**Gantry bag palletizer: product brief**

**Who and why**
- Packing houses for rice, sugar and beans stack 30 kg bales by hand. They need a gantry palletizer that takes bales off the line and builds pallets.
- Their own fitters look after it, with hand tools and spares from local bearing and air suppliers.

**The load**
- Film-wrapped bales, 522 x 352 x 166 mm, long edges rounded to about 55 mm. They arrive end first, in single file, at 730 mm height.
- Two bales per trip: 60 kg payload.
- Two floor pallets, 900 x 1,200 x 135 mm, changed by pallet truck from the front.
- Seven layers of seven bales, interlocked. Overhang up to 100 mm a side is accepted.

**Targets**
- Four bales a minute, through a whole shift.
- No bale drops freely by more than 100 mm.
- No bale falls if air or power fails.

**Site**
- Floor space 4.2 x 3.7 m; clear height 5.8 m.
- Rented halls: no floor anchors, and at most 1,700 kg.
- Fine food dust everywhere.
- 380 V three-phase 60 Hz, 5.7 kW connected; air at 6 bar.

**Safety**
- People walk past on all sides. Protective distances follow ISO 13855.

**Making and cost**
- 30 machines a year.
- Parts and labour: about US$30,000 each.
- The maker is a steel fabrication and machine shop. Its mill takes pieces up to 1 m long, and it has no budget for casting patterns.

The designer's answer:

**Reach and pace**

A layer has four bales one way and three the other. With 6 mm gaps it measures 1,068 x 1,238 mm, so it overhangs the pallet by 84 mm at the sides and 19 mm at the ends. Bale centres lie up to 1,058 mm from the machine's middle sideways, and from 913 mm in front of it to 970 mm behind, at the pick point. Travel of 2,250 x 1,990 mm between the overtravel flags covers them all.

Four bales a minute allow 30 s per pair. Each pair needs six lifts of at most 1.5 m. At 1.0 m/s with short ramps they take 6 x 1.7 = 10 s. Three horizontal moves at 1.26 m/s add about 5 s. That leaves 15 s for picking and laying.

**Holding film-wrapped bales**

Side by side, two bales need a two-lane pick station. One above the other they come from a single lane and stay centred under the mast, at the cost of 270 mm in height.

Suction cups leak on dusty, wrinkled film. A plain clamp fails on numbers: with film friction of 0.3, lifting 60 kg at 5 m/s² takes 60 x 14.8 / (2 x 0.3) = 1,480 N a side, and a flat 50 mm air cylinder gives 1,060 N. So fingers carry the bales, eight under each, and on the way the jaws only centre and steady them. A bronze rocker keeps both jaws in step.

Springs shut the fingers and air opens them. When shut, the slot in each finger lies 6 degrees off its cylinder rod, so only about a tenth of the pin load pushes back along the rod. Spring and friction hold that without air.

To lay a bale, the jaws grip it through acetal pads and its fingers swing down. It slides between the pads and then the hanging fingers. The upper bale first slides 270 mm on to the lower fingers, with the whole jaw force on it. Beside a neighbour the fingertips must stay above that bale's top. The rounded edge leaves the bale with about 60 mm still to fall.

**Picking between rollers**

The jaw bars are 36 mm wide at 106 mm pitch. The 50 mm rollers have the same pitch, so each bar enters a 56 mm gap with 10 mm to spare on either side, or 6 mm at the ends of its finger pins. A stay ties the conveyor to one pedestal, because nothing may be anchored.

**A mast that rises through the roof space**

A telescopic lift would stay low but needs a second set of rails and a transfer drive. One 90 mm square tube, raised whole, tops out at 3,684 + 1,550 = 5,234 mm. The hall allows that.

The tube is slender. With gripper and bales (111 kg) hanging 2.6 m below its lower block, braking at 5 m/s² would bend it about 9 mm. Raised by 1.5 m it bends 0.7 mm. The controller therefore lifts the mast before bridge or carriage run.

Mast, gripper and load weigh an estimated 181 kg, or 1,780 N. The 3 kW servo with a 10:1 gearbox gives 2,840 N continuously, so holding takes 63%. Its 16 Nm brake holds 16 x 10 / 0.032 = 5,000 N.

**One motor for two runways**

The moving bridge weighs about 434 kg loaded and needs 2,170 N at 5 m/s². A 1.5 kW servo peaks at 3,400 N. A second servo on the other runway would need its own drive and synchronising. A 30 mm cross shaft with a pinion in each rack costs far less. With the carriage at the far end it passes 1,440 N and winds up by about 0.85 mm at the rack, which I accept. The carriage needs 1,095 N; its 0.75 kW servo peaks at 1,710 N.

The runway racks hang teeth down, so dust falls out. The carriage rack faces up and will need brushing.

**Straight rails on welded tube**

The 3 m rails need true seats, and the mill takes 1 m. Sending the weldments out for machining would add transport and hire to every machine. Instead, steel-filled epoxy is cast 1 mm thick between the bare steel and a straight master.

Posts, runways and cross beams share one 180 x 200 x 4 mm tube, which keeps stock simple and mass low. The worst truck load of 2.8 kN bends a runway 0.4 mm. The 100 x 200 mm bridge beam sags 0.7 mm under the carriage. The mast hangs 212 mm behind the beam's centre and twists it by 0.5 mrad, which moves the fingertips 1.5 mm. That is a quarter of the 6 mm gap between bales; whether the rest covers uneven bales is to be tested. While the carriage brakes, a frame end can sway by an estimated 3 mm, and it must settle before the mast goes down.

**Standing without anchors**

With bridge and carriage both at peak force, 3,400 and 1,710 N at right angles, the feet need friction of 3,800 / 14,800 = 0.26. Tipping moment is 3,400 N x 3.3 m = 11 kNm. The frame alone resists with about 10 kN x 1.58 m = 16 kNm. Sixteen levelling feet spread the load.

**A quarter turn by air**

Bales lie along or across, so the wrist needs only set angles. A fourth servo axis is not worth its price. Two 80 mm pistons push a round rack with 3,016 N, and a 42 mm pitch radius turns that into 127 Nm. Gripper and bales, at roughly 5 kg m², need some 50 Nm to reach speed in 0.2 s. Cushions and stop screws end the swing, and a sprung pin locks the middle position.

**Keeping people out of reach**

Mesh panels close the sides, and the rear on both sides of the infeed, from 300 to 2,120 mm. Mesh of 50 mm pitch has 47 mm openings, behind which ISO 13857 asks for 850 mm, and the gripper passes about 0.4 m behind the side panels. Square openings of 37 mm ask for only 200 mm, so the pitch is 40 mm.

People could crawl through a 300 mm gap below the side panels, which no scanner watches, and an arm would still reach the gripper under one of 180 mm. So a 3 mm steel skirt hangs from each side panel to 20 mm above the floor, cut out round the pedestals. Two fins on each pedestal close the space above and below its foot plate.
 The front stays open for pallet trucks. With 0.45 s from detection to rest, ISO 13855 asks for 1,600 x 0.45 + 1,200 - 0.4 x 200 = 1,840 mm at the lower scanner. A light curtain at the posts is too close for that, so floor scanners watch 2,000 mm out from the pallets, which the gripper's deck overhangs by 0.14 m, and 1,850 mm out at the infeed. The curtain keeps the stop latched while someone reaches in.

**Leads and hoses**

Cables climb the rear right post, cross on a tray and follow two cable chains to the carriage. Bus and air hang in a loop behind the mast, run down inside it, and coil round the spindle so that they follow the swing.

**Making, building, servicing**

Thirty a year pays for jigs, not for patterns. Frame pieces are sawn tube and laser-cut plate, welded. The wrist housing is milled from a block. Rails, blocks, servos, bearings and small cylinders are bought.

Posts go up first, then the cross beams, then the runways with their cast beds, rails and racks already fitted, then the bridge. The right-hand blocks are tightened last, after a full run. The carriage follows, then the mast from below, its drive, and the bench-built wrist and gripper. Guards and conveyor come last. The bridge drive comes off by four screws. Whenever the mast drive is removed, the gripper must stand on blocks. If they are forgotten, 121 kg falls, so an M16 lock bolt first ties the mast to the carriage plate, which stays on when the drive comes off with its cheek. The bolt waits in the plate on a 24 mm sleeve, which the fitter takes off with the carriage well to the right, clear of the cable chain. Without it the bolt goes 24 mm deeper, into a hole in the mast that lines up when the jaw bars hang 280 mm above the floor. The drive then lets the mast down on to the bolt, so that nothing drops when it comes off. There 1,190 N across a 46 mm gap stresses the bolt to about 230 N/mm², and class 8.8 bears 640.

**Against the brief**

- Payload, 60 kg: met by the drives as sized; fingers to be load tested.
- Pallets and pattern: met, 84 mm overhang at most where 100 mm is accepted.
- Four bales a minute through a shift: 15 s of moves in 30 s; picking time and motor heat to be tested. Missed whenever people walk through the floor fields.
- Free drop: by geometry about 60 mm of the 100 mm allowed, but not shown for the slide before it: half the jaw force on each bale gives 2 x 530 x 0.3 = 318 N against 294 N of weight, so slippery film will slide early. The stronger jaws described below must hold it, to be tested on the buyer's films.
- Air or power failure: missed while a bale is being laid, when only the air trapped in the jaw cylinders holds it. On the way, springs, slots and brakes hold. Springs must shut the jaws instead, with well over 294 / 0.3 = 980 N a side, which also steadies slippery film; air must open them and escape when it fails, so the cylinders will grow and fitters need a prop to keep the jaws off their hands. The springs, the cylinders, their room under the deck and the prop have to be worked out.
- Floor space: the machine takes 3.76 x 3.35 m of the 4.2 x 3.7 m with the bridge's cable chain at its furthest. The control cabinet isn't in the model yet, and its place has to be worked out. Height: met, 5.23 m of 5.8 m.
- Mass: about 1,450 kg by estimate without the control cabinet, of 1,700 kg allowed; to be weighed.
- No anchors: met on tipping; foot grip to be tested.
- Supply: motors total 5.5 kW and the 24 V, 10 A control supply adds up to 0.24 kW, so everything at full load would slightly exceed 5.7 kW. But the mast never runs together with bridge or carriage. The highest demand comes as those two reach full speed: (2,170 + 1,095) N x 1.26 m/s = 4.1 kW, or 4.6 kW with conveyor and controls. That leaves 1.1 kW for losses; real draw to be measured. Air: at a full 6 bar the wrist has 127 Nm for some 50, but the jaws have only 8% to spare for pressure loss, which their new cylinders must allow for.
- ISO 13855: the front needs 1,840 + 140 = 1,980 mm from the pallets and has 2,000, and the infeed has 1,850 mm for 1,840; stopping time to be measured. The 20 and 10 mm to spare don't cover a laser scanner's measuring tolerance, so both fields must grow by it. Missed at the front right post, which with the side skirt hides the floor to its right from the scanner: someone who comes round it closely is first seen about 0.5 m from the gripper. A second scanner behind the front left post would see past it; its fields and wiring have to be worked out. The front field reaches about 1.5 m beyond the posts, and the infeed field about as far behind, so people who pass there stop the machine. Can the buyer route them round both? A gate that stays locked until the machine stands could close the front, at extra cost, but not the infeed. Through the sides ISO 13857 is met: the mesh asks for 200 mm and the slots round panels and skirts, 20 mm at most, for 120 mm, and the gripper stays about 0.4 m away. Missed over their top: above panels of 2,120 mm it asks for 600 mm to the raised gripper. Side panels up to 2,400 mm would ask for 300 mm; their frames and mesh have to be worked out.
- Dust: wipers and hanging racks help; to be tested. Sugar dust can explode: is the hall a classed zone? The buyer must say, because no motor, sensor or valve here is chosen for one.
- Own fitters: met for bought wear parts; pinions and wrist parts come from us, so a spare set ships with each machine, at added cost.
- Cost: not costed; parts and labour have to be priced against the US$30,000 before release. The cross shaft, cast beds, air wrist and single tube section serve it.

The model that follows has no jaw springs, second front scanner, taller side panels or control cabinet yet. I am holding its release for all four and for the pricing.

design.py (build123d, millimetres) builds the pieces and their assembly, and ends with product, the parts list, where each made piece names the folder of its shop programs. Its other words: bodies: what moves as one, the first standing still; joins: how the copies of a body hold; joints: a tree, each at 0 in the pose drawn; stops: copies that meet at the end of a range; loops: pins that close a linkage; couples: gears, screws, belts and cables; cables: drawn only; order: each copy with the way it comes from, and how far; show: about six seconds of the product at work; yearly: how many are made in a year; spec: the ratings, loads, sizes and flows of such a product; drives: what moves each axis; tools: tool points with their payload. Part 1 of 5:

FILE: design.py
"""Four-post gantry palletizer with a double gripper: bridge (Y), carriage (X), mast (Z), wrist, two jaws, sixteen fingers."""

import math
from collections import defaultdict, namedtuple
from contextlib import contextmanager

from build123d import *


UP, DOWN, LEFT, RIGHT, FRONT, BACK = (0, 0, 1), (0, 0, -1), (-1, 0, 0), (1, 0, 0), (0, -1, 0), (0, 1, 0)
SIDES = (-1, 1)
ON_BASE = (Align.CENTER, Align.CENTER, Align.MIN)
PITCH = {4: 0.7, 5: 0.8, 6: 1, 8: 1.25, 9.7: 0.907, 10: 1.5, 12: 1.75, 16: 2, 20: 2.5, 30: 1.5}  # 9.7 is G1/8
CLEAR = {4: 4.5, 5: 5.5, 6: 6.6, 8: 9, 10: 11, 12: 13.5, 16: 17.5}
COUNTERBORE = {5: (10, 7), 6: (11, 7), 8: (15, 9), 10: (18, 11)}
RIVET_HOLE = {5: 7, 6: 9, 8: 11}  # for blind rivet nuts, which give thin tube walls a full thread
LEAD_IN = 0.5

# A pattern of holes; kind is "drill", "tap", "ream" (all through), "blind", "blind tap", "blind ream", "sink" (countersunk) or "nut" (for a rivet nut).
Holes = namedtuple("Holes", "points along d depth kind", defaults=["drill"])
# A length of stock about an axis: w lies along the next axis, h along the one after; wall 0 is solid, h 0 is round.
Stock = namedtuple("Stock", "axis w h wall start end")
Guide = namedtuple("Guide", "width height screw pitch sink over block_w body length holes thread")
Servo = namedtuple("Servo", "flange length brake ratio rated peak")
Gear = namedtuple("Gear", "module teeth width")

# ---- Frame
POST_X, POST_Y = 1730, 1450
TUBE_W, TUBE_D = 180, 200
TUBE_WALL = 4
INNER_X, INNER_Y = POST_X - TUBE_W / 2, POST_Y - TUBE_D / 2
WINDOW = (130, 150)
FLANGE_W, FLANGE_D, FLANGE_T = 270, 330, 15
FOOT_DX, FOOT_DY = 105, 135
FOOT_PLATE_Z, PEDESTAL_TOP = 65, 200
PAD_D, PAD_H, STUD_TOP = 90, 20, 108
JOINT_T, SEAT_T, CAP_T = 12, 20, 4
RUNWAY_Z, RUNWAY_L = 3000, 3240
RUNWAY_TOP = RUNWAY_Z + TUBE_D
POST_Z, POST_TOP = PEDESTAL_TOP + FLANGE_T, RUNWAY_Z - SEAT_T - JOINT_T
SEAT_D, SEAT_PITCH, SEAT_ROW = 300, 60, 125
BEAM_Z, BEAM_PLATE_W, BEAM_PLATE_H, BEAM_PITCH, BEAM_ROW = 2740, 240, 280, 75, 116
BEAM_END, BEAM_TOP = INNER_X - SEAT_T - JOINT_T, BEAM_Z + TUBE_W / 2
LOW_PORT_Z, HIGH_PORT_Z, RUNWAY_PORT_Z, SMALL_PORT, LARGE_PORT = 290, 2925, 3075, 40, 70
WALL_X, WALL_T, WALL_TOP = 1808, 8, 3390
STOP_Y, STOP_Z, STOP_L, STOP_W, STOP_H = 1400, 3155, 100, 60, 70
STOP_PLATE_L, STOP_PLATE_H, STOP_PLATE_T, STOP_PITCH = 170, 70, 6, (140, 40)
BUTTON_Z, BUTTON_BOX, BUTTON_DEPTH, BUTTON_PITCH = 1450, 80, 60, 60
TRAY_X, TRAY_W, TRAY_H, TRAY_T, TRAY_PITCH = 1520, 150, 40, 3, 100
EYE_X, EYE_ARM_L, EYE_ARM_W, EYE_ARM_T, EYE_PITCH = 320, 140, 30, 4, 24
RANGER_PITCH, RANGER_TILT = 54, 13  # each pallet sensor looks down and back, on to its pallet's inner boards
SPLITTER = (150, 30, 16)
PLUG_BOX_Z, PLUG_BOX, PLUG_BOX_PITCH, PLUG_PORT_Z, CONDUIT_PORT_Z = 500, (130, 220, 80), (100, 190), 535, 460
CONNECTOR, CONNECTOR_T, CONNECTOR_PITCH, CONNECTOR_INSERT = (90, 165), 5, (70, 148), (66, 116)  # size 48 B bulkhead housing
EARTH_X, EARTH_Z, EARTH_LUG_T, EARTH_LUG_L = 30, 433, 1.2, 22
CURTAIN_X, CURTAIN_Z, CURTAIN_L, CURTAIN_W = 1675, 1050, 1500, 30
SCANNER, SCANNER_PITCH, SCANNER_ARM, SCANNER_REACH, SCANNER_X, SCANNER_PORT_Z = (80, 80, 45), 66, (80, 200, 6), 160, 1630, 245

# ---- Guards
GUARD_Z, GUARD_H, GUARD_TUBE = 300, 1820, 20
GUARD_WALL = 1.5
SIDE_PANEL_W, REAR_PANEL_W, PANEL_GAP, GATE_HALF = 1330, 1000, 10, 605
MESH_PITCH, MESH_WIRE, SELVEDGE, MESH_ROWS, SIDE_WIRES, REAR_WIRES = 40, 3, 4, 44, 32, 24
LOW_RAIL_Z, HIGH_RAIL_Z, RAIL_H, RAIL_D, RAIL_WALL = 570, 1850, 40, 30, 3
SIDE_RAIL_X, REAR_RAIL_Y = 1750, 1485
SKIRT_X, SKIRT_GAP, SKIRT_T, FIN_D = SIDE_RAIL_X + (RAIL_D + GUARD_TUBE) / 2, 20, 3, (FLANGE_D - TUBE_D) / 2  # no slot wider than the gap
CLEAT_H, CLEAT_T, CLEAT_PITCH = 100, 5, 70
GUARD_LEG_Z, LEG_PLUG_T, SMALL_PAD_D, SMALL_PAD_H = 255, 12, 70, 15

# ---- Guides, racks and drives: catalogue sizes
GUIDE_25 = Guide(23, 22, 6, 60, 9, 40, 48, 58, 84, 35, 8)
GUIDE_30 = Guide(28, 26, 8, 80, 12, 45, 60, 70, 97, 40, 10)
RAIL_PAD_W, RAIL_PAD_T = 30, 10
BED_T, BED_MARGIN, BED_SHOULDER = 1, 3.5, 3  # the cast seat under each long rail, and its reference edge
RACK_SIZE, RACK_HOLE_Z, RACK_HOLE_PITCH, RACK_HOLE_D = 24, 8, 125, 7
PINION, BACKLASH = Gear(2, 32, 24), 0.15
PINION_R = PINION.module * PINION.teeth / 2
RACK_REACH = RACK_SIZE - PINION.module + PINION_R  # from the rack's back to the pinion's axis
GEARBOX, GEARBOX_L, SPIGOT_D, SPIGOT_L, GEARBOX_CIRCLE = 90, 105, 80, 10, 100
OUTPUT_D, OUTPUT_SHOULDER, OUTPUT_END, KEY_W, KEY_L, KEY_SEAT = 22, 12, 48, 6, 28, 3.5
PINION_HUB_D, PINION_L = 40, 36.5
BRIDGE_SERVO = Servo(130, 135, 45, 8, 4.77, 14.3)  # 1.5 kW, 9 N m brake
CARRIAGE_SERVO = Servo(80, 100, 35, 8, 2.39, 7.2)  # 0.75 kW, 4 N m brake
MAST_SERVO = Servo(130, 200, 45, 10, 9.55, 28.6)  # 3 kW, 16 N m brake; the loaded mast takes 63% of its rated torque
ENCODER_L, SERVO_RPM, SOCKET_H = 30, 3000, 22
BUFFER_D, BUFFER_H, BUFFER_THREAD, BUFFER_STUD = 50, 40, 10, 18
OVERRUN, MAST_OVERRUN = 100, 40  # from where a flag reaches the middle of its sensor to the buffer: the way to stop from full speed at peak force
SENSOR_L, SENSOR_PITCH, SENSOR_GAP, FLAG_L, FLAG_W, FLAG_T = 38, 24, 3, 50, 40, 5
CHAIN_END_W, CHAIN_END_L, CHAIN_END_H, CHAIN_WINDOW, CHAIN_END_PITCH, CHAIN_END_GRIP, LANE = 70, 30, 42, 35, 54, 19, 11

# ---- Bridge
TRUCK_BEAM_L, TRUCK_BEAM_Y = 530, -70  # the buffers sit forward, which keeps the raised wrist off the front beam
BRIDGE_TRAVEL = STOP_Y - BUFFER_H - TRUCK_BEAM_L / 2 - OVERRUN
BRIDGE_L, BRIDGE_D, BRIDGE_H, BRIDGE_FRONT = 3400, 100, 200, -315
BRIDGE_Y, BRIDGE_REAR = BRIDGE_FRONT + BRIDGE_D / 2, BRIDGE_FRONT + BRIDGE_D
Y_RAIL_X, Y_RAIL_L, Y_BLOCK_Y = 1745, 2980, 255
Y_RAIL_Z = RUNWAY_TOP + RAIL_PAD_T + BED_T
TRUCK_Z, TRUCK_T, TRUCK_L, TRUCK_IN, TRUCK_OUT = Y_RAIL_Z + GUIDE_25.over, 10, 630, 1565, 1775
TRUCK_BEAM_X, TRUCK_BEAM_W, TRUCK_BEAM_H, BUFFER_PLATE_T = 1600, 50, 120, 10
GUSSET_ROOT, GUSSET_TIP, GUSSET_T = 270, 110, 5
BRIDGE_Z = TRUCK_Z + TRUCK_T
BRIDGE_TOP = BRIDGE_Z + BRIDGE_H
FASCIA_TOP, FASCIA_T, FASCIA_SETBACK = 3625, 4, 6
PILLOW_H, PILLOW_PITCH, PILLOW_L, PILLOW_W, PILLOW_FOOT, PILLOW_X = 42.9, 121, 165, 48, 17, 1675  # UCP206
PILLOW_PAD_T, PILLOW_SLOT = 15, (21, 17)
SHAFT_D, SHAFT_Y, SHAFT_Z = 30, BRIDGE_FRONT - PILLOW_PAD_T - PILLOW_H, WALL_TOP - RACK_REACH
SHAFT_END, SHAFT_HUB_D, SHAFT_HUB_L, CROSS_PIN = 1805, 50, 22, 8
Y_RACK_L, Y_RACK_HOLES = 3230, 26
Y_MOTOR_X, Y_MOTOR_Y = SHAFT_END - OUTPUT_SHOULDER - PINION_L, 40  # on the left truck, above its gusset; the mast motor passes over it
DRIVE_PLATE_W, DRIVE_PLATE_T, MESH_TAKE_UP = 120, 12, 2
DRIVE_FOOT, DRIVE_FOOT_PITCH, DRIVE_FOOT_X = (100, 160, 8), (40, 130), 1725
Y_CHAIN_X, Y_CHAIN_END, Y_CHAIN_R, Y_CHAIN_LOOP, CHAIN_ARM_T = 1510, -385, 150, -1000, 6
Y_CHAIN_Z = BEAM_TOP + TRAY_T + CHAIN_END_H / 2
X_CHAIN_Y, X_CHAIN_LOOP, X_CHAIN_PORT, MOTOR_PORT, BRIDGE_PORT = -264, -420, 150, -1620, 60

# ---- Carriage
MAST_X, CARRIAGE_TRAVEL = 460, 1125
X_RAIL_Z, X_RAIL_L, X_BLOCK_X = (3291, 3431), 2980, 190
X_RACK_Z, X_RACK_X, X_RACK_L, X_RACK_HOLES, RACK_PAD_T = 3318, 110, 2500, 20, 20
X_RAIL_Y = BRIDGE_REAR + RAIL_PAD_T + BED_T
CARRIAGE_Y, CARRIAGE_T = X_RAIL_Y + GUIDE_25.over, 20
CARRIAGE_HALF, CARRIAGE_Z, CARRIAGE_SHOULDER, NECK_LEFT, NECK_RIGHT, CARRIAGE_R = 230, 3265, 3460, -75, 60, 10
CARRIAGE_REAR, X_PINION_Z = CARRIAGE_Y + CARRIAGE_T, X_RACK_Z + RACK_REACH
Z_BLOCK_Z, Z_PINION_Z = (3325, 3570), 3480
CHEEK_T, CHEEK_SCREW_Z, CHEEK_DOWEL_Z = 20, (3526, 3554, 3582), (3502, 3606)
CHEEK_OUTLINE = [(CARRIAGE_Y, 3495), (-25, 3345), (75, 3345), (205, 3440), (205, 3540), (75, 3540), (-125, 3620), (CARRIAGE_Y, 3620)]
STOP_BAR_Y, STOP_BAR_Z, STOP_BAR_W, STOP_BAR_H, STOP_BAR_END, STOP_BAR_PITCH = 27, 3380, 50, 40, 68, 26
LUG_L, LUG_W = 75, 50
LOCK_X, LOCK_Z, LOCK_BOLT, LOCK_SLEEVE = -27, 3490, 16, (17, 26, 24)  # the bolt that ties the mast to the carriage plate while its drive is off
HUB_BOX, HUB_PITCH, HUB_X, HUB_Z = (50, 70, 25), 54, 195, 3361
X_SENSOR_X, X_SENSOR_Z, Z_SENSOR_X = 30, 3486, 48
Z_CHAIN_X, Z_CHAIN_Y, Z_CHAIN_R, Z_CHAIN_LOOP, ARM_T, ARM_W, ARM_HOLE = -20, 80, 50, 2720, 5, 44, 28

# ---- Mast
MAST = 90
MAST_WALL, STRIP_W, RAIL_STRIP_T, RACK_STRIP_T = 4, 16, 10, 8  # tapped strips inside the tube take the screws of rail and rack
MAST_Y = CARRIAGE_REAR + GUIDE_30.over + BED_T + MAST / 2
MAST_DOWN, MAST_UP = 50, 1550
TRAVEL_HEIGHT = 1500  # the controller lifts the gripper clear of a full stack before bridge or carriage run
MAST_TOP, MAST_FOOT_T = 3680, 12
Z_RAIL_Z, Z_RAIL_L = 2420, 2500
Z_RACK_Z, Z_RACK_L, Z_RACK_HOLES, Z_RACK_Y = 2730, 1750, 14, -40
MAST_IN_Z, MAST_OUT_Z, MAST_SIDE_Z, Z_ARM_Z = 3630, 1500, 1250, 3555
WRIST_VALVE, WRIST_VALVE_Z, MAST_HUB_Z = (40, 110, 22), 1225, 1160

# ---- Wrist
WRIST_Z, WRIST_H, WRIST_LEFT, WRIST_RIGHT, WRIST_HALF, WRIST_CHAMFER = 945, 120, -110, 70, 72, 4
WRIST_GEAR, WRIST_SWING = Gear(3, 28, 36), 90
WRIST_R = WRIST_GEAR.module * WRIST_GEAR.teeth / 2
ROUND_RACK_D, ROUND_RACK_X, ROUND_RACK_Z, ROUND_RACK_GAPS = 40, -55, 1010, 19
WRIST_STROKE = round(math.radians(WRIST_SWING) * WRIST_R)
GEAR_ROOM_D, GEAR_ROOM_Z, BUSH_D, BUSH_L, BUSH_FLANGE, BUSH_COLLAR = 94, 984, 48, 22, 8, 3
CYLINDER_D, BARREL_D, PISTON_T, END_CAP_D, END_CAP_T, END_CAP_SPIGOT, TIE_PITCH = 80, 90, 20, 125, 24, 10, 76
VENT_W, VENT_TO, BONDED_SEAL = 6, 22, (10.7, 16, 1.5)
PISTON_SEAT, PISTON_GAP, WRIST_TRIM = 4, 0.3, 2  # each piston is centred on the rack's end and runs clear of its barrel; stop screws trim the stroke
SPEAR_D, SPEAR_L, CUSHION_D, CUSHION_DEPTH, CUSHION_SEAL, NEEDLE_Y, BYPASS_D = 30, 16, 31, 25, (30, 38, 5), 28, 3  # air cushions
INDEX_D, INDEX_DEPTH, INDEX_STROKE, INDEX_NOSE, INDEX_BODY = 10, 7, 10, (20, 30), (32, 45)  # a pin locks the rack at mid stroke
SEAL_CORD, SEAL_GROOVE_D, SEAL_GROOVE_W = 3.5, 74.2, 4.7
PISTON_BACK = WRIST_HALF + BUSH_FLANGE + WRIST_STROKE + WRIST_TRIM
ROUND_RACK_HALF = PISTON_BACK + PISTON_SEAT
BARREL_L = BUSH_FLANGE - BUSH_COLLAR + 2 * (WRIST_STROKE + WRIST_TRIM) + PISTON_T + END_CAP_SPIGOT
LOWER_BEARING, LOWER_BEARING_Z = (40, 68, 19), 954  # 32008
UPPER_BEARING, UPPER_BEARING_Z = (30, 55, 17), 1072  # 32006
LIP_SEAL, LOCK_NUT = (50, 68, 8), (30, 45, 9)  # KMK6
COVER_T, COVER_SPIGOT, COVER_BORE, COVER_PITCH = 25, 6, 48, (110, 114)
WRIST_TOP = WRIST_Z + WRIST_H
MAST_Z = WRIST_TOP + COVER_T + MAST_FOOT_T
GEAR_SEAT_D, GEAR_HUB_D, GEAR_KEY_W, GEAR_KEY_H, GEAR_KEY_L, GEAR_KEY_SEAT = 35, 46, 10, 8, 32, 5
GEAR_Z = ROUND_RACK_Z - WRIST_GEAR.width / 2
SPINDLE_FLANGE_D, SPINDLE_FLANGE_T, SPINDLE_NECK_D, SPINDLE_PILOT_D, SPINDLE_PILOT_L, SPINDLE_TOP = 150, 18, 60, 50, 5, 1099
TOOL_CIRCLE, TOOL_DOWEL_R, ANGLE_SENSOR_D, ANGLE_SENSOR_H, ANGLE_SENSOR_PITCH = 125, 50, 76, 36, 65

# ---- Gripper
DECK_W, DECK_L, DECK_T, DECK_Z = 380, 600, 20, 835
DECK_TOP = DECK_Z + DECK_T
BAR_PITCH, BAR_W, BAR_D, BAR_T, BAR_Z = 106, 36, 46, 2, 280
BAR_X = [(k - 1.5) * BAR_PITCH for k in range(4)]
JAW_Y, JAW_RAIL_L = 175, 590
JAW_SQUEEZE, JAW_STROKE = 10, 20  # from touching the bale: into it, and open with the fingers still under its flat
JAW_PAD_W, JAW_PAD_Z, JAW_PAD_PROUD, JAW_PAD_EDGE = 31, (32, 156), 3, 2.5  # above each finger's pivot
BAR_OUT = JAW_Y + JAW_PAD_PROUD + BAR_D
JAW_BLOCK_Y, HEADER_T, HEADER_IN, HEADER_OUT = 197, 6, 150, 260
HEADER_Z = DECK_Z - GUIDE_25.over - HEADER_T
JAW_CYLINDER, JAW_BORE, JAW_CYLINDER_Y, JAW_CYLINDER_L, JAW_FOOT_PITCH = (82, 38), (72, 30), 80, 70, (98, 50)  # flat, so it hangs no lower than the headers
JAW_ROD_Z, JAW_PORT_Z, FORK_Y, FORK_W, FORK_T = DECK_Z - JAW_CYLINDER[1] / 2, 804, 188, 64, 8
ROCKER_R, ROCKER_Z, ROCKER_T, ROCKER_HUB_D, ROCKER_BORE, ROCKER_PIN, TONGUE_W = 80, 801, 8, 32, 20, 8, 24  # keeps the jaws in step and centred
FINGER_Z, LEVEL_PITCH = 312, 270
FINGER_W, FINGER_L, FINGER_HUB_R, FINGER_TIP_R, FINGER_TAIL, FINGER_GAP = 31, 110, 9, 3, 36, 17
CRANK, FINGER_SWING, LOCK_ANGLE, PIVOT_D, YOKE_PIN = 20, 90, 6, 8, 6
YOKE_W, YOKE_NOSE, YOKE_TOP, YOKE_TOE = 16, 6.2, 32, 8
FINGER_CYLINDER_W, FINGER_CYLINDER_D, FINGER_CYLINDER_L, FINGER_CYLINDER_Z = 30, 32, 96, 58
FINGER_SCREW_Z, FINGER_PORT_Z = (66, 146), 115
ROD_Y = BAR_OUT - BAR_T - FINGER_CYLINDER_D / 2
PIVOT_Y = ROD_Y - CRANK
IO_BOX, IO_BOX_Y, VALVE_BANK, VALVE_BANK_Y = (165, 110, 80), -225, (200, 90, 65), 200
MANIFOLD, MANIFOLD_PITCH = (360, 20, 22), 212

# ---- Pick conveyor
PICK_X, PICK_Y = 120, 970
ROLLERS, ROLLER_D, ROLLER_Z, ROLLER_L, ROLLER_BELTS = 7, 50, 705, 630, 30  # the open jaws dive between the rollers, beside the belts
ROLLER_LEFT = PICK_X - (ROLLER_L + ROLLER_BELTS) / 2
ROLLER_Y = [PICK_Y + (k - 2) * BAR_PITCH for k in range(ROLLERS)]
CORD_D, CORD_R, GROOVES = 6, 21, (12, 26, 115)
SIDE_Y, SIDE_L, SIDE_Z, SIDE_H, SIDE_FLANGE, SIDE_T = 715, 730, 645, 80, 40, 3
BACKSTOP_Z, BACKSTOP_TOP, BACKSTOP_T = 740, 860, 5
LEG, LEG_WALL, LEG_Z, LEG_Y, TIE_Z = 40, 3, 44, (735, 1235), 106
LEG_X = (ROLLER_LEFT - LEG / 2, ROLLER_LEFT + ROLLER_L + LEG / 2)
WORM_Z, WORM_W, WORM_PITCH, WORM_DROP = 450, 85, 70, 40
FENCE, FENCE_WALL, FENCE_Z, FENCE_X, FENCE_POST_X = 30, 2, (70, 550), (-300, 460), (-285, 195, 285)
STAY_Y, STAY_W, SHOE_T, STAY_PLATE, STAY_PITCH = 1100, 100, 6, (200, 40, 15), 160  # ties the conveyor to the rear left pedestal
LEAD_Y, LEAD_L, LEAD_H, LEAD_FLARE, LEAD_PLAY = 1305, 270, 60, 4, 6  # side guides centre each bale before it reaches the jaws
LEAD_ARM_X, LEAD_FOOT_T, LEAD_FOOT_OUT = (200, 370), 8, 23

# ---- Work
PALLET_W, PALLET_L, PALLET_X, PALLET_Y, STACK_Y, BOARD_T, PALLET_BLOCK = 900, 1200, 700, -470, -390, 20, (120, 140, 75)
PALLET_WAY, BALE_WAYS = 1800, (500, 600)
PALLET_H = 3 * BOARD_T + PALLET_BLOCK[2]
BALE_L, BALE_W, BALE_H, BALE_PACKS, BALE_GAP, LAYERS = 522, 352, 166, 6, 6, 7


# ================================================================ shared features

def at(x, y, z, up=UP, right=None):
    """A place whose own Z points along up and whose own X points along right."""
    return Plane((x, y, z), x_dir=right or (BACK if abs(up[0]) > 0.5 else RIGHT), z_dir=up).location


def row(count, pitch, centre=0):
    return [centre + (k - (count - 1) / 2) * pitch for k in range(count)]


def grid(dx, dy, x=0, y=0):
    return [(x + i * dx / 2, y + j * dy / 2) for i in SIDES for j in SIDES]


def ring(count, diameter, start=0):
    turns = [math.radians(start + 360 * k / count) for k in range(count)]
    return [(diameter / 2 * math.cos(t), diameter / 2 * math.sin(t)) for t in turns]


def on_top(points, z):
    return [(x, y, z) for x, y in points]


def tap_drill(d):
    return round(d - PITCH[d] + 0.01, 1)


def ream_drill(d):
    return round(20 * (d - 0.2)) / 20


def drill_point(r, depth):
    return Solid.revolve(Face(Wire.make_polygon([(0, 0, 0), (r, 0, 0), (r, 0, -depth), (0, 0, -depth - 0.6 * r)])), 360, Axis.Z)


def drill(*patterns):
    """Cuts hole patterns into the part that is being built."""
    for holes in patterns:
        with Locations(*[Plane(p, z_dir=-Vector(holes.along)) for p in holes.points]):
            if holes.kind == "sink":
                CounterSinkHole(CLEAR[holes.d] / 2, 1.12 * holes.d, holes.depth, 90)
            else:
                Hole(holes.d / 2, holes.depth)
            if holes.kind == "blind tap":
                Hole(tap_drill(holes.d) / 2, holes.depth + 3 * PITCH[holes.d])
            elif "blind" in holes.kind:
                r, depth = (ream_drill(holes.d) / 2, holes.depth + 0.5) if "ream" in holes.kind else (holes.d / 2, holes.depth)
                add(drill_point(r, depth), mode=Mode.SUBTRACT)


def seat(centre, along, d, depth):
    """A bore with a lead-in, cut into the part that is being built."""
    with Locations(Plane(centre, z_dir=-Vector(along))):
        CounterSinkHole(d / 2, d / 2 + LEAD_IN, depth, 90)


def counterbored(points, along, size, depth):
    return [Holes(points, along, CLEAR[size], depth), Holes(points, along, *COUNTERBORE[size])]


def nut_holes(points, along, size, wall=TUBE_WALL):
    return Holes(points, along, RIVET_HOLE[size], wall, "nut")


def through_tube(points, along, size, across, wall):
    """A screw that bears on a tube's far wall, and the hole in the near wall that lets its head in."""
    return [Holes(points, along, CLEAR[size], across), Holes(points, along, COUNTERBORE[size][0], 2 * wall)]


def slab(x, y, z, mode=Mode.ADD):
    """A block between two limits on each axis."""
    with Locations((min(x), min(y), min(z))):
        Box(*(abs(b - a) for a, b in (x, y, z)), align=Align.MIN, mode=mode)


def boss(d, start, length, along=UP, mode=Mode.ADD):
    with Locations(Plane(start, z_dir=along)):
        Cylinder(d / 2, length, align=ON_BASE, mode=mode)


def profile(points):
    """Half the section of a round piece, from (radius, height) points."""
    with BuildSketch(Plane.XZ) as half:
        Polygon(*points, align=None)
    return half.sketch


def turned(points, *holes):
    with BuildPart() as part:
        revolve(profile(points), Axis.Z)
        drill(*holes)
    return part.part


def sawn(stock, *holes):
    """A length of tube or bar with its holes."""
    with BuildPart() as part:
        with BuildSketch({"X": Plane.YZ, "Y": Plane.ZX, "Z": Plane.XY}[stock.axis].offset(stock.start)):
            if stock.wall:
                RectangleRounded(stock.w, stock.h, 2 * stock.wall)
                RectangleRounded(stock.w - 2 * stock.wall, stock.h - 2 * stock.wall, stock.wall, mode=Mode.SUBTRACT)
            elif stock.h:
                Rectangle(stock.w, stock.h)
            else:
                Circle(stock.w / 2)
        extrude(amount=stock.end - stock.start)
        drill(*holes)
    return part.part


def plate(w, d, t, r, *holes, window=None):
    """A rectangular plate on z = 0 with round corners, holes and a window."""
    with BuildPart() as part:
        with BuildSketch():
            RectangleRounded(w, d, r)
            if window:
                RectangleRounded(*window, 20, mode=Mode.SUBTRACT)
        extrude(amount=t)
        drill(*holes)
    return part.part


def channel(length, width, height, t):
    """A folded U along X, its web on z = 0, with an inside radius of one thickness."""
    with BuildSketch(Plane.YZ.offset(-length / 2)) as section:
        with Locations((0, height)):
            RectangleRounded(width, 2 * height, 2 * t)
            RectangleRounded(width - 2 * t, 2 * height - 2 * t, t, mode=Mode.SUBTRACT)
            Rectangle(width, height, align=(Align.CENTER, Align.MIN), mode=Mode.SUBTRACT)
    return section.sketch


def involute_wheel(gear, z):
    """The outline of a spur gear with 20 degree teeth, one of them on +X."""
    pitch_r = gear.module * gear.teeth / 2
    base, tip, root = pitch_r * math.cos(math.radians(20)), pitch_r + gear.module, pitch_r - 1.25 * gear.module
    roll = lambda r: math.tan(math.acos(base / r)) - math.acos(base / r)
    half = lambda r: (math.pi * gear.module / 2 - BACKLASH) / (2 * pitch_r) + roll(pitch_r) - roll(max(r, base))
    point = lambda r, k, side: (r * math.cos(a := 2 * math.pi * k / gear.teeth + side * half(r)), r * math.sin(a))
    with BuildLine() as tooth:
        for side in SIDES:
            Line(point(root, 0, side), point(base, 0, side))
            ThreePointArc(point(base, 0, side), point(pitch_r, 0, side), point(tip, 0, side))
        ThreePointArc(point(tip, 0, -1), point(tip, 0, 0), point(tip, 0, 1))
        ThreePointArc(point(root, 0, 1), point(root, 0.5, 0), point(root, 1, -1))
    with BuildSketch(Plane.XY.offset(z)) as wheel:
        make_face([edge.rotate(Axis.Z, 360 * k / gear.teeth) for k in range(gear.teeth) for edge in tooth.edges()])
    return wheel.sketch


def tooth_gap(module, centre, pitch_line):
    """The four corners of a rack's tooth gap, from tip to tip."""
    half, lean = math.pi * module / 4, math.tan(math.radians(20))
    return [(centre + side * (half + h * lean), pitch_line + h) for side, h in ((-1, module), (-1, -1.25 * module), (1, -1.25 * module), (1, module))]


# ================================================================ frame

FOOT_POINTS = grid(2 * FOOT_DX, 2 * FOOT_DY)
SEAT_POINTS = [(x, s * SEAT_ROW) for x in row(3, SEAT_PITCH) for s in SIDES]
BEAM_POINTS = [(x, s * BEAM_ROW) for x in row(3, BEAM_PITCH) for s in SIDES]
FOOT_PLATE_HOLES = [Holes(on_top(FOOT_POINTS, FLANGE_T), DOWN, 20, FLANGE_T, "tap")]
SEAT_HOLES = [Holes(on_top(SEAT_POINTS, SEAT_T), DOWN, 16, SEAT_T, "tap")]
BEAM_PAD_HOLES = [Holes(on_top(BEAM_POINTS, SEAT_T), DOWN, 16, SEAT_T, "tap")]
PEDESTAL = Stock("Z", TUBE_W, TUBE_D, TUBE_WALL, FOOT_PLATE_Z + FLANGE_T, PEDESTAL_TOP - FLANGE_T)
POST = Stock("Z", TUBE_W, TUBE_D, TUBE_WALL, POST_Z, POST_TOP)
CROSS_BEAM = Stock("X", TUBE_D, TUBE_W, TUBE_WALL, -BEAM_END, BEAM_END)
TRAY_SCREW_X, EYE_SCREW_X = row(2, TRAY_PITCH, TRAY_X), row(2, EYE_ARM_L - 40)
EYE_Y = -70  # from the front beam's middle
CROSS_BEAM_HOLES = [nut_holes([(x, 0, TUBE_W / 2) for x in TRAY_SCREW_X] + [(s * EYE_X + x, EYE_Y, TUBE_W / 2) for s in SIDES for x in EYE_SCREW_X], DOWN, 6)]
RUNWAY = Stock("Y", TUBE_D, TUBE_W, TUBE_WALL, -RUNWAY_L / 2, RUNWAY_L / 2)
STOP_MID = STOP_Y + STOP_L / 2
RUNWAY_HOLES = [
    Holes([(-TUBE_W / 2, s * POST_Y, RUNWAY_PORT_Z - RUNWAY_Z - TUBE_D / 2) for s in SIDES], RIGHT, SMALL_PORT, TUBE_WALL),
    nut_holes([(-TUBE_W / 2, y, z) for s in SIDES for y, z in grid(*STOP_PITCH, s * STOP_MID, STOP_Z - RUNWAY_Z - TUBE_D / 2)], RIGHT, 8),
]
RACK_WALL = Stock("Y", WALL_TOP - RUNWAY_TOP, WALL_T, 0, -RUNWAY_L / 2, RUNWAY_L / 2)
RACK_WALL_HOLES = [Holes([(-WALL_T / 2, y, RACK_WALL.w / 2 - RACK_HOLE_Z) for y in row(Y_RACK_HOLES, RACK_HOLE_PITCH)], RIGHT, 6, WALL_T, "tap")]
STOP_BLOCK = Stock("Z", STOP_W, STOP_L, 6, -STOP_H / 2 + 8, STOP_H / 2 - 8)


def rail_holes(guide, length):
    return row(int((length - 30) // guide.pitch) + 1, guide.pitch)


def rail_pad(length):
    """The bright flat that carries a size 25 rail on its cast bed, and its tapped holes."""
    points = [(x, 0, RAIL_PAD_T / 2) for x in rail_holes(GUIDE_25, length)]
    return Stock("X", RAIL_PAD_W, RAIL_PAD_T, 0, -length / 2, length / 2), Holes(points, DOWN, 6, RAIL_PAD_T, "tap")


def post_holes(side, end):
    """The holes of the post on that side (-1 left) and at that end (-1 front)."""
    inner, inward, facing = -side * TUBE_W / 2, (side, 0, 0), -end * TUBE_D / 2
    cleats = [z for rail in (LOW_RAIL_Z, HIGH_RAIL_Z) for z in row(2, CLEAT_PITCH, rail)]
    holes = [
        Holes([(inner, 0, LOW_PORT_Z)], inward, SMALL_PORT, TUBE_WALL),
        Holes([(inner, 0, HIGH_PORT_Z)], inward, LARGE_PORT, TUBE_WALL),
        nut_holes([(side * (SIDE_RAIL_X - POST_X), facing, z) for z in cleats], (0, end, 0), 8),
    ]
    if end < 0:
        curtain_x = side * (CURTAIN_X - POST_X)
        return holes + [
            nut_holes([(x, -facing, z) for x, z in grid(BUTTON_PITCH, BUTTON_PITCH, 0, BUTTON_Z)[::3]], BACK, 5),
            Holes([(0, -facing, BUTTON_Z)], BACK, 16, TUBE_WALL),
            nut_holes([(curtain_x, facing, z) for z in row(2, CURTAIN_L + 20, CURTAIN_Z)], FRONT, 5),
            Holes([(curtain_x, facing, z) for z in [BUTTON_Z] + [SCANNER_PORT_Z] * (side > 0)], FRONT, 16, TUBE_WALL),
        ]
    holes.append(nut_holes([(inner, REAR_RAIL_Y - POST_Y, z) for z in cleats], inward, 8))
    if side > 0:
        holes.append(nut_holes([(x, -facing, z) for x, z in grid(*PLUG_BOX_PITCH, 0, PLUG_BOX_Z) + [(EARTH_X, EARTH_Z)]], FRONT, 6))
        holes += [Holes([(0, -facing, z)], FRONT, d, TUBE_WALL) for z, d in ((PLUG_PORT_Z, LARGE_PORT), (CONDUIT_PORT_Z, SMALL_PORT), (BUTTON_Z, 16))]
        holes.append(nut_holes([(-x, -facing, z) for x, z in grid(BUTTON_PITCH, BUTTON_PITCH, 0, BUTTON_Z)[::3]], FRONT, 5))
    return holes


def make_foot_plate():
    return plate(FLANGE_W, FLANGE_D, FLANGE_T, 10, *FOOT_PLATE_HOLES)


def make_pedestal_tube():
    return sawn(PEDESTAL)


def make_foot_fin():
    """Closes the space under the foot plate, in line with the side skirts."""
    return plate(FLANGE_D, FOOT_PLATE_Z - SKIRT_GAP, SKIRT_T, 2)


def make_pedestal_fin():
    """Closes the space between the pedestal's plates, in line with the side skirts."""
    return plate(FIN_D, PEDESTAL.end - PEDESTAL.start, SKIRT_T, 2)


def make_post_flange():
    return plate(FLANGE_W, FLANGE_D, FLANGE_T, 10, Holes(on_top(FOOT_POINTS, FLANGE_T), DOWN, CLEAR[16], FLANGE_T), window=WINDOW)


def make_front_left_post():
    return sawn(POST, *post_holes(-1, -1))


def make_front_right_post():
    return sawn(POST, *post_holes(1, -1))


def make_rear_left_post():
    return sawn(POST, *post_holes(-1, 1))


def make_rear_right_post():
    return sawn(POST, *post_holes(1, 1))


def make_post_cap():
    return plate(TUBE_W, SEAT_D, JOINT_T, 6, Holes(on_top(SEAT_POINTS, JOINT_T), DOWN, CLEAR[16], JOINT_T), window=WINDOW)


def make_beam_pad():
    return plate(BEAM_PLATE_W, BEAM_PLATE_H, SEAT_T, 10, *BEAM_PAD_HOLES, window=WINDOW[::-1])


def make_beam_flange():
    return plate(BEAM_PLATE_W, BEAM_PLATE_H, JOINT_T, 10, Holes(on_top(BEAM_POINTS, JOINT_T), DOWN, CLEAR[16], JOINT_T), window=WINDOW[::-1])


def make_cross_beam():
    return sawn(CROSS_BEAM, *CROSS_BEAM_HOLES)


def make_runway():
    return sawn(RUNWAY, *RUNWAY_HOLES)


def make_runway_seat():
    return plate(TUBE_W, SEAT_D, SEAT_T, 6, *SEAT_HOLES, window=WINDOW)


def make_runway_cap():
    return plate(TUBE_W, TUBE_D, CAP_T, 2 * TUBE_WALL)


def make_rack_wall():
    return sawn(RACK_WALL, *RACK_WALL_HOLES)


def make_runway_pad():
    return sawn(*rail_pad(Y_RAIL_L))


def make_stop_plate():
    return plate(STOP_PLATE_L, STOP_PLATE_H, STOP_PLATE_T, 6, Holes(on_top(grid(*STOP_PITCH), STOP_PLATE_T), DOWN, CLEAR[8], STOP_PLATE_T))


def make_stop_block():
    return sawn(STOP_BLOCK)


def make_flag():
    return plate(FLAG_L, FLAG_W, FLAG_T, 3)


TRAY_L = 2 * POST_Y + TUBE_D
TRAY_HOLES = [Holes(on_top(grid(2 * POST_Y, TRAY_PITCH) + [(Y_CHAIN_END, y) for y in row(2, CHAIN_END_PITCH, TRAY_X - Y_CHAIN_X)], TRAY_T), DOWN, CLEAR[6], TRAY_T)]


def make_cable_tray():
    with BuildPart() as part:
        slab(row(2, TRAY_L), row(2, TRAY_W), (0, TRAY_H))
        slab(row(2, TRAY_L), row(2, TRAY_W - 2 * TRAY_T), (TRAY_T, TRAY_H), Mode.SUBTRACT)
        drill(*TRAY_HOLES)
    return part.part


EYE_REACH = 195  # carries the pallet sensor past the beam's rear edge
EYE_ARM_HOLES = [Holes([(x, EYE_REACH, EYE_ARM_T) for x in row(2, RANGER_PITCH)], DOWN, 4, EYE_ARM_T, "tap")]
SCANNER_POINTS = grid(SCANNER_PITCH, SCANNER_PITCH)[::3]
SCANNER_ARM_HOLES = [Holes([(x, y + SCANNER_REACH - SCANNER_ARM[1] / 2, SCANNER_ARM[2]) for x, y in SCANNER_POINTS], DOWN, 5, SCANNER_ARM[2], "tap")]


def make_photocell_arm():
    with BuildPart() as part:
        with BuildSketch() as outline:
            Rectangle(EYE_ARM_L, EYE_ARM_W)
            Rectangle(RANGER_PITCH + 16, EYE_REACH + 15, align=(Align.CENTER, Align.MIN))
            fillet(outline.vertices(), 4)
        extrude(amount=EYE_ARM_T)
        drill(Holes([(x, 0, EYE_ARM_T) for x in EYE_SCREW_X], DOWN, CLEAR[6], EYE_ARM_T), *EYE_ARM_HOLES)
    return part.part


def make_scanner_arm():
    return plate(*SCANNER_ARM, 4, *SCANNER_ARM_HOLES)


# ================================================================ guards

GUARD_MID = GUARD_Z + GUARD_H / 2
SIDE_PANEL_Y, REAR_PANEL_X = (SIDE_PANEL_W + PANEL_GAP) / 2, GATE_HALF + REAR_PANEL_W / 2
SIDE_STILES = [y for s in SIDES for y in row(2, SIDE_PANEL_W - GUARD_TUBE, s * SIDE_PANEL_Y)]
GATE_STILE, POST_STILE = row(2, REAR_PANEL_W - GUARD_TUBE, REAR_PANEL_X)
STILE_POINTS = [(z - GUARD_MID, 0, GUARD_TUBE / 2) for z in (LOW_RAIL_Z, HIGH_RAIL_Z)]
STILE_HOLES = through_tube(STILE_POINTS, DOWN, 6, GUARD_TUBE, GUARD_WALL)


def frame_bar(length):
    return Stock("X", GUARD_TUBE, GUARD_TUBE, GUARD_WALL, -(length - GUARD_TUBE) / 2, (length - GUARD_TUBE) / 2)


def mitred(length, *holes):
    """One side of a guard frame, along X, with its long edge toward +Y."""
    stock = frame_bar(length)
    with BuildPart() as part:
        add(sawn(stock._replace(start=-length / 2, end=length / 2), *holes))
        for s in SIDES:
            split(bisect_by=Plane((s * stock.end, 0, 0), z_dir=(s, -1, 0)), keep=Keep.BOTTOM)
    return part.part


def guard_rail(start, end, stiles):
    """A rail along X, with a rivet nut in its +Y face for each stile."""
    return Stock("X", RAIL_D, RAIL_H, RAIL_WALL, start, end), nut_holes([(x, RAIL_D / 2, 0) for x in stiles], FRONT, 6, RAIL_WALL)


SIDE_RAIL = guard_rail(CLEAT_T - INNER_Y, INNER_Y - CLEAT_T, SIDE_STILES)
REAR_RAIL = guard_rail(CLEAT_T - INNER_X, INNER_X - CLEAT_T, [s * x for s in SIDES for x in (GATE_STILE, POST_STILE)])
SHORT_RAIL = guard_rail(GATE_STILE + RAIL_H / 2, INNER_X - CLEAT_T, [POST_STILE])
GUARD_LEG = Stock("Z", RAIL_H, RAIL_D, RAIL_WALL, GUARD_LEG_Z, LOW_RAIL_Z + RAIL_H)
GUARD_LEG_HOLES = [nut_holes([(0, RAIL_D / 2, LOW_RAIL_Z)], FRONT, 6, RAIL_WALL)]
LEG_PLUG_HOLES = [Holes([(0, 0, LEG_PLUG_T)], DOWN, 12, LEG_PLUG_T, "tap")]


def make_guard_stile():
    return mitred(GUARD_H, *STILE_HOLES)


def make_side_guard_bar():
    return mitred(SIDE_PANEL_W)


def make_rear_guard_bar():
    return mitred(REAR_PANEL_W)


def make_side_rail():
    return sawn(*SIDE_RAIL)


def make_rear_rail():
    return sawn(*REAR_RAIL)


def make_short_rail():
    return sawn(*SHORT_RAIL)


def make_rail_cleat():
    return plate(RAIL_D, CLEAT_H, CLEAT_T, 4, Holes([(0, y, CLEAT_T) for y in row(2, CLEAT_PITCH)], DOWN, CLEAR[8], CLEAT_T))


def make_guard_leg():
    return sawn(GUARD_LEG, *GUARD_LEG_HOLES)


def make_leg_plug():
    return plate(LEG, LEG, LEG_PLUG_T, 2 * LEG_WALL, *LEG_PLUG_HOLES)


def make_side_skirt():
    """Hangs from a side panel, with y = 0 at the panel's underside; its +X end is cut out round the pedestal."""
    half, low = SIDE_PANEL_W / 2, POST_Y - FLANGE_D / 2 - 10 - SIDE_PANEL_Y
    bottom, notch = SKIRT_GAP - GUARD_Z, POST_Z + SKIRT_GAP - GUARD_Z
    with BuildPart() as part:
        with BuildSketch():
            Polygon((-half, 0), (-half, bottom), (low, bottom), (low, notch), (half, notch), (half, 0), align=None)
        extrude(amount=SKIRT_T)
    return part.part


# ================================================================ bridge

BRIDGE_MID = BRIDGE_Z + BRIDGE_H / 2
BRIDGE_BEAM = Stock("X", BRIDGE_D, BRIDGE_H, TUBE_WALL, -BRIDGE_L / 2, BRIDGE_L / 2)
BRIDGE_BEAM_HOLES = [
    Holes([(Y_CHAIN_X, 0, -BRIDGE_H / 2)], UP, BRIDGE_PORT, TUBE_WALL),
    Holes([(X_CHAIN_PORT, 0, BRIDGE_H / 2)], DOWN, BRIDGE_PORT, TUBE_WALL),
    Holes([(MOTOR_PORT, BRIDGE_D / 2, 0)], FRONT, BRIDGE_PORT, TUBE_WALL),
    nut_holes([(0, y, BRIDGE_H / 2) for y in row(2, CHAIN_END_PITCH, X_CHAIN_Y - BRIDGE_Y)], DOWN, 6),
]
FASCIA = Stock("X", FASCIA_T, FASCIA_TOP - BRIDGE_TOP, 0, -BRIDGE_L / 2, BRIDGE_L / 2)
RACK_PAD = Stock("X", RACK_PAD_T, RACK_SIZE - 4, 0, -X_RACK_L / 2, X_RACK_L / 2)
RACK_PAD_HOLES = [Holes([(x, RACK_PAD_T / 2, 0) for x in row(X_RACK_HOLES, RACK_HOLE_PITCH)], FRONT, 6, RACK_PAD_T, "tap")]
PILLOW_PAD_HOLES = [Holes([(x, 0, PILLOW_PAD_T) for x in row(2, PILLOW_PITCH)], DOWN, 12, PILLOW_PAD_T, "tap")]
TRUCK_MID = (TRUCK_IN + TRUCK_OUT) / 2
TRUCK_SCREWS = [p for s in SIDES for p in grid(GUIDE_25.holes, GUIDE_25.holes, Y_RAIL_X, s * Y_BLOCK_Y)]
TRUCK_BEAM = Stock("Y", TRUCK_BEAM_H, TRUCK_BEAM_W, TUBE_WALL, BUFFER_PLATE_T - TRUCK_BEAM_L / 2, TRUCK_BEAM_L / 2 - BUFFER_PLATE_T)
TRUCK_BEAM_Z = TRUCK_Z - TRUCK_BEAM_H / 2
TRUCK_BEAM_HOLES = [nut_holes([(0, y, -TRUCK_BEAM_H / 2) for y in row(2, SENSOR_PITCH)], UP, 5)]
BUFFER_PLATE_HOLES = [Holes([(0, STOP_Z - TRUCK_BEAM_Z, BUFFER_PLATE_T)], DOWN, BUFFER_THREAD, BUFFER_PLATE_T, "tap")]
LUG = Stock("Z", LUG_W, LUG_W, TUBE_WALL, 0, LUG_L)
CHAIN_ARM_HOLES = [Holes([(x, 0, CHAIN_ARM_T) for x in row(2, CHAIN_END_PITCH)], DOWN, 6, CHAIN_ARM_T, "tap")]
GEARBOX_POINTS = ring(4, GEARBOX_CIRCLE, 45)
DRIVE_FOOT_POINTS = grid(*DRIVE_FOOT_PITCH, 5)
TRUCK_PLATE_HOLES = [Holes([(DRIVE_FOOT_X - TRUCK_MID - x, -Y_MOTOR_Y - y, TRUCK_T) for x, y in DRIVE_FOOT_POINTS], DOWN, 8, TRUCK_T, "tap")]
CROSS_SHAFT = Stock("Z", SHAFT_D, 0, 0, -SHAFT_END, SHAFT_END)
SHAFT_PINION_X = SHAFT_END - PINION.width - SHAFT_HUB_L
SHAFT_PIN_X = [s * (SHAFT_PINION_X + SHAFT_HUB_L / 2) for s in SIDES]
CROSS_SHAFT_HOLES = [Holes([(SHAFT_D / 2, 0, z) for z in SHAFT_PIN_X], LEFT, CROSS_PIN, SHAFT_D, "ream")]
SHAFT_PINION_HOLES = [Holes([(SHAFT_HUB_D / 2, 0, SHAFT_HUB_L / 2)], LEFT, CROSS_PIN, SHAFT_HUB_D, "ream")]
KEYWAY_TO = OUTPUT_D / 2 - KEY_SEAT + KEY_W + 0.3
BRIDGE_PINION_SCREW = Holes([(PINION_HUB_D / 2, 0, 7)], LEFT, 6, 7, "tap")


def make_bridge_beam():
    return sawn(BRIDGE_BEAM, *BRIDGE_BEAM_HOLES)


def make_fascia():
    return sawn(FASCIA)


def make_bridge_cap():
    return plate(BRIDGE_D, BRIDGE_H, CAP_T, 2 * TUBE_WALL)


def make_drive_plate():
    """About the gearbox's axis, with +X up. Its slots set the mesh with the rack."""
    foot = SHAFT_Z - BRIDGE_Z - DRIVE_FOOT[2]
    with BuildPart() as part:
        with BuildSketch() as outline:
            with Locations((-foot, 0)):
                Rectangle(foot + DRIVE_PLATE_W / 2, DRIVE_PLATE_W, align=(Align.MIN, Align.CENTER))
            fillet(outline.vertices().group_by(Axis.X)[-1], 8)
            SlotCenterToCenter(MESH_TAKE_UP, SPIGOT_D + 0.5, mode=Mode.SUBTRACT)
            with Locations(*GEARBOX_POINTS):
                SlotCenterToCenter(MESH_TAKE_UP, CLEAR[8], mode=Mode.SUBTRACT)
        extrude(amount=DRIVE_PLATE_T)
    return part.part


def make_drive_foot():
    return plate(*DRIVE_FOOT, 6, Holes(on_top(DRIVE_FOOT_POINTS, DRIVE_FOOT[2]), DOWN, CLEAR[8], DRIVE_FOOT[2]))


def make_bridge_pad():
    return sawn(*rail_pad(X_RAIL_L))


def make_rack_pad():
    return sawn(RACK_PAD, *RACK_PAD_HOLES)


def make_pillow_pad():
    return plate(PILLOW_L + 6, PILLOW_W + 2, PILLOW_PAD_T, 6, *PILLOW_PAD_HOLES)


def make_truck_plate():
    screws = [(x - TRUCK_MID, y, TRUCK_T) for x, y in TRUCK_SCREWS]
    return plate(TRUCK_OUT - TRUCK_IN, TRUCK_L, TRUCK_T, 6, Holes(screws, DOWN, CLEAR[6] + 0.4, TRUCK_T), *TRUCK_PLATE_HOLES)


def make_truck_beam():
    return sawn(TRUCK_BEAM, *TRUCK_BEAM_HOLES)


def make_buffer_plate():
    return plate(TRUCK_BEAM_W, TRUCK_BEAM_H, BUFFER_PLATE_T, 2 * TUBE_WALL, *BUFFER_PLATE_HOLES)


def make_truck_gusset():
    """Keeps the bridge square to the left truck."""
    with BuildPart() as part:
        with BuildSketch():
            Polygon((0, BRIDGE_Y), (GUSSET_ROOT, BRIDGE_Y), (GUSSET_TIP, TRUCK_L / 2 - 10), (0, TRUCK_L / 2 - 10), align=None)
        extrude(amount=GUSSET_T)
    return part.part


def make_lug():
    """A stub of tube for a buffer to meet or a sensor to see."""
    return sawn(LUG)


def make_chain_arm():
    """Reaches forward from the right truck to the moving end of the bridge's cable chain."""
    root, back = TRUCK_BEAM_X - TRUCK_BEAM_W / 2 - Y_CHAIN_X, BRIDGE_REAR - Y_CHAIN_END
    with BuildPart() as part:
        with BuildSketch() as outline:
            Polygon((-40, -20), (root - 10, -20), (root - 10, 75), (root, 85), (root, back), (30, back), (30, 20), (-40, 20), align=None)
            fillet(outline.vertices(), 4)
        extrude(amount=CHAIN_ARM_T)
        drill(*CHAIN_ARM_HOLES)
    return part.part


def make_cross_shaft():
    return sawn(CROSS_SHAFT, *CROSS_SHAFT_HOLES)


def gear_blank(gear, bore, hub_d, length):
    """Hub below, rim above, with a lead-in at both ends of the bore."""
    tip, hub = gear.module * (gear.teeth + 2) / 2, length - gear.width
    return [(bore / 2 + LEAD_IN, 0), (hub_d / 2 - LEAD_IN, 0), (hub_d / 2, LEAD_IN), (hub_d / 2, hub), (tip, hub), (tip, length),
            (bore / 2 + LEAD_IN, length), (bore / 2, length - LEAD_IN), (bore / 2, LEAD_IN)]


def spur_gear(gear, bore, hub_d, length, *holes, keyway=None):
    with BuildPart() as part:
        revolve(profile(gear_blank(gear, bore, hub_d, length)), Axis.Z)
        extrude(involute_wheel(gear, 0), length, dir=UP, mode=Mode.INTERSECT)
        if keyway:
            slab((0, keyway[1]), row(2, keyway[0]), (0, length), Mode.SUBTRACT)
        drill(*holes)
    return part.part


SHAFT_PINION = (PINION, SHAFT_D, SHAFT_HUB_D, SHAFT_HUB_L + PINION.width)
DRIVE_PINION = (PINION, OUTPUT_D, PINION_HUB_D, PINION_L)


def make_shaft_pinion():
    return spur_gear(*SHAFT_PINION, *SHAFT_PINION_HOLES)


def make_drive_pinion():
    return spur_gear(*DRIVE_PINION, keyway=(KEY_W, KEYWAY_TO))


def make_bridge_pinion():
    """It runs close to the rack wall, so a set screw on the key holds it in place of an end washer."""
    return spur_gear(*DRIVE_PINION, BRIDGE_PINION_SCREW, keyway=(KEY_W, KEYWAY_TO))


# ================================================================ carriage
# The plate lies with its rear face on z = 0 and its front face up; its y is the machine's height.

X_BLOCK_SCREWS = [p for s in SIDES for z in X_RAIL_Z for p in grid(GUIDE_25.holes, GUIDE_25.holes, s * X_BLOCK_X, z - CARRIAGE_Z)]
Z_BLOCK_SCREWS = [p for z in Z_BLOCK_Z for p in grid(GUIDE_30.holes, GUIDE_30.holes, 0, z - CARRIAGE_Z)]
X_GEARBOX = (X_RACK_X, X_PINION_Z - CARRIAGE_Z)
X_GEARBOX_SCREWS = [(X_GEARBOX[0] + x, X_GEARBOX[1] + y) for x, y in GEARBOX_POINTS]
X_SENSOR_SCREWS = [(x, X_SENSOR_Z - CARRIAGE_Z) for x in row(2, SENSOR_PITCH, X_SENSOR_X)]
HUB_SCREWS = [(HUB_X, y) for y in row(2, HUB_PITCH, HUB_Z - CARRIAGE_Z)]
CARRIAGE_H = FASCIA_TOP - CARRIAGE_Z
SHELF_T, SHELF_X, SHELF_PITCH = 6, 15, 44
CARRIAGE_FRONT_HOLES = [*counterbored(on_top(Z_BLOCK_SCREWS + X_GEARBOX_SCREWS, CARRIAGE_T), DOWN, 8, CARRIAGE_T),
                        Holes(on_top(X_SENSOR_SCREWS + HUB_SCREWS, CARRIAGE_T), DOWN, 5, CARRIAGE_T, "tap"),
                        Holes([(LOCK_X, LOCK_Z - CARRIAGE_Z, CARRIAGE_T)], DOWN, LOCK_BOLT, CARRIAGE_T, "tap")]

CARRIAGE_REAR_HOLES = counterbored(on_top(X_BLOCK_SCREWS, 0), UP, 6, CARRIAGE_T)
CARRIAGE_EDGE_HOLES = [
    Holes([(NECK_LEFT, z - CARRIAGE_Z, CARRIAGE_T / 2) for z in CHEEK_SCREW_Z], RIGHT, 8, 18, "blind tap"),
    Holes([(NECK_LEFT, z - CARRIAGE_Z, CARRIAGE_T / 2) for z in CHEEK_DOWEL_Z], RIGHT, 8, 18, "blind ream"),
    *[Holes([(s * CARRIAGE_HALF, X_GEARBOX[1], CARRIAGE_T / 2)], (-s, 0, 0), BUFFER_THREAD, BUFFER_STUD + 2, "blind tap") for s in SIDES],
    Holes([(x, CARRIAGE_H, CARRIAGE_T / 2) for x in row(2, SHELF_PITCH, SHELF_X)], FRONT, 6, 14, "blind tap"),
]
Z_PINION_Y = Z_RACK_Y + RACK_REACH
# The cheek lies with its outer face on z = 0; its x and y run from the pinion's axis along the machine's Y and Z.
cheek_point = lambda y, z: (y - Z_PINION_Y, z - Z_PINION_Z)
CHEEK_SCREWS = [cheek_point(CARRIAGE_Y + CARRIAGE_T / 2, z) for z in CHEEK_SCREW_Z]
STOP_BAR_SCREWS = [cheek_point(y, STOP_BAR_Z) for y in row(2, STOP_BAR_PITCH, STOP_BAR_Y)]
LOOP_ARM_Y, LOOP_ARM_Z, LOOP_ARM_PITCH = Z_CHAIN_Y + 2 * Z_CHAIN_R, CHEEK_OUTLINE[4][1], 24
CHEEK_HOLES = [*counterbored(on_top(GEARBOX_POINTS, CHEEK_T), DOWN, 8, CHEEK_T),
               Holes(on_top(CHEEK_SCREWS + STOP_BAR_SCREWS, CHEEK_T), DOWN, CLEAR[8], CHEEK_T),
               Holes([(*cheek_point(CARRIAGE_Y + CARRIAGE_T / 2, z), CHEEK_T) for z in CHEEK_DOWEL_Z], DOWN, 8, CHEEK_T, "ream")]
CHEEK_EDGE_HOLES = [Holes([(*cheek_point(y, LOOP_ARM_Z), CHEEK_T / 2) for y in row(2, LOOP_ARM_PITCH, LOOP_ARM_Y)], FRONT, 6, 14, "blind tap")]
STOP_BAR = Stock("X", STOP_BAR_W, STOP_BAR_H, 0, NECK_LEFT, STOP_BAR_END)
Z_SENSOR_Y = MAST_Y + MAST / 2 + FLAG_T + SENSOR_GAP + SENSOR_L / 2
STOP_BAR_HOLES = [
    Holes([(NECK_LEFT, y, 0) for y in row(2, STOP_BAR_PITCH)], RIGHT, 8, 18, "blind tap"),
    Holes([(0, 0, STOP_BAR_H / 2)], DOWN, BUFFER_THREAD, STOP_BAR_H, "tap"),
    Holes([(x, Z_SENSOR_Y - STOP_BAR_Y, STOP_BAR_H / 2) for x in row(2, SENSOR_PITCH, Z_SENSOR_X)], DOWN, 5, 12, "blind tap"),
]
SHELF_REACH = CARRIAGE_Y + CARRIAGE_T / 2 - X_CHAIN_Y
SHELF_HOLES = [Holes([(0, y, SHELF_T) for y in row(2, CHAIN_END_PITCH)], DOWN, 6, SHELF_T, "tap")]


def carriage_outline():
    shoulder = CARRIAGE_SHOULDER - CARRIAGE_Z
    with BuildSketch() as outline:
        Polygon((-CARRIAGE_HALF, 0), (CARRIAGE_HALF, 0), (CARRIAGE_HALF, shoulder), (NECK_RIGHT, shoulder), (NECK_RIGHT, CARRIAGE_H),
                (NECK_LEFT, CARRIAGE_H), (NECK_LEFT, shoulder), (-CARRIAGE_HALF, shoulder), align=None)
        fillet([v for v in outline.vertices() if 0 < v.Y < CARRIAGE_H and abs(v.X) < CARRIAGE_HALF], CARRIAGE_R)
        fillet([v for v in outline.vertices() if v.Y > CARRIAGE_H - 1 or abs(v.X) > CARRIAGE_HALF - 1], 3)
    return outline.sketch


def cheek_outline():
    with BuildSketch() as outline:
        Polygon(*[cheek_point(*p) for p in CHEEK_OUTLINE], align=None)
        fillet(outline.vertices(), CARRIAGE_R)
    return outline.sketch


def make_carriage_plate():
    with BuildPart() as part:
        extrude(carriage_outline(), CARRIAGE_T)
        seat((*X_GEARBOX, 0), UP, SPIGOT_D, CARRIAGE_T)
        drill(*CARRIAGE_FRONT_HOLES, *CARRIAGE_REAR_HOLES, *CARRIAGE_EDGE_HOLES)
    return part.part


def make_cheek():
    with BuildPart() as part:
        extrude(cheek_outline(), CHEEK_T)
        seat((0, 0, 0), UP, SPIGOT_D, CHEEK_T)
        drill(*CHEEK_HOLES, *CHEEK_EDGE_HOLES)
    return part.part
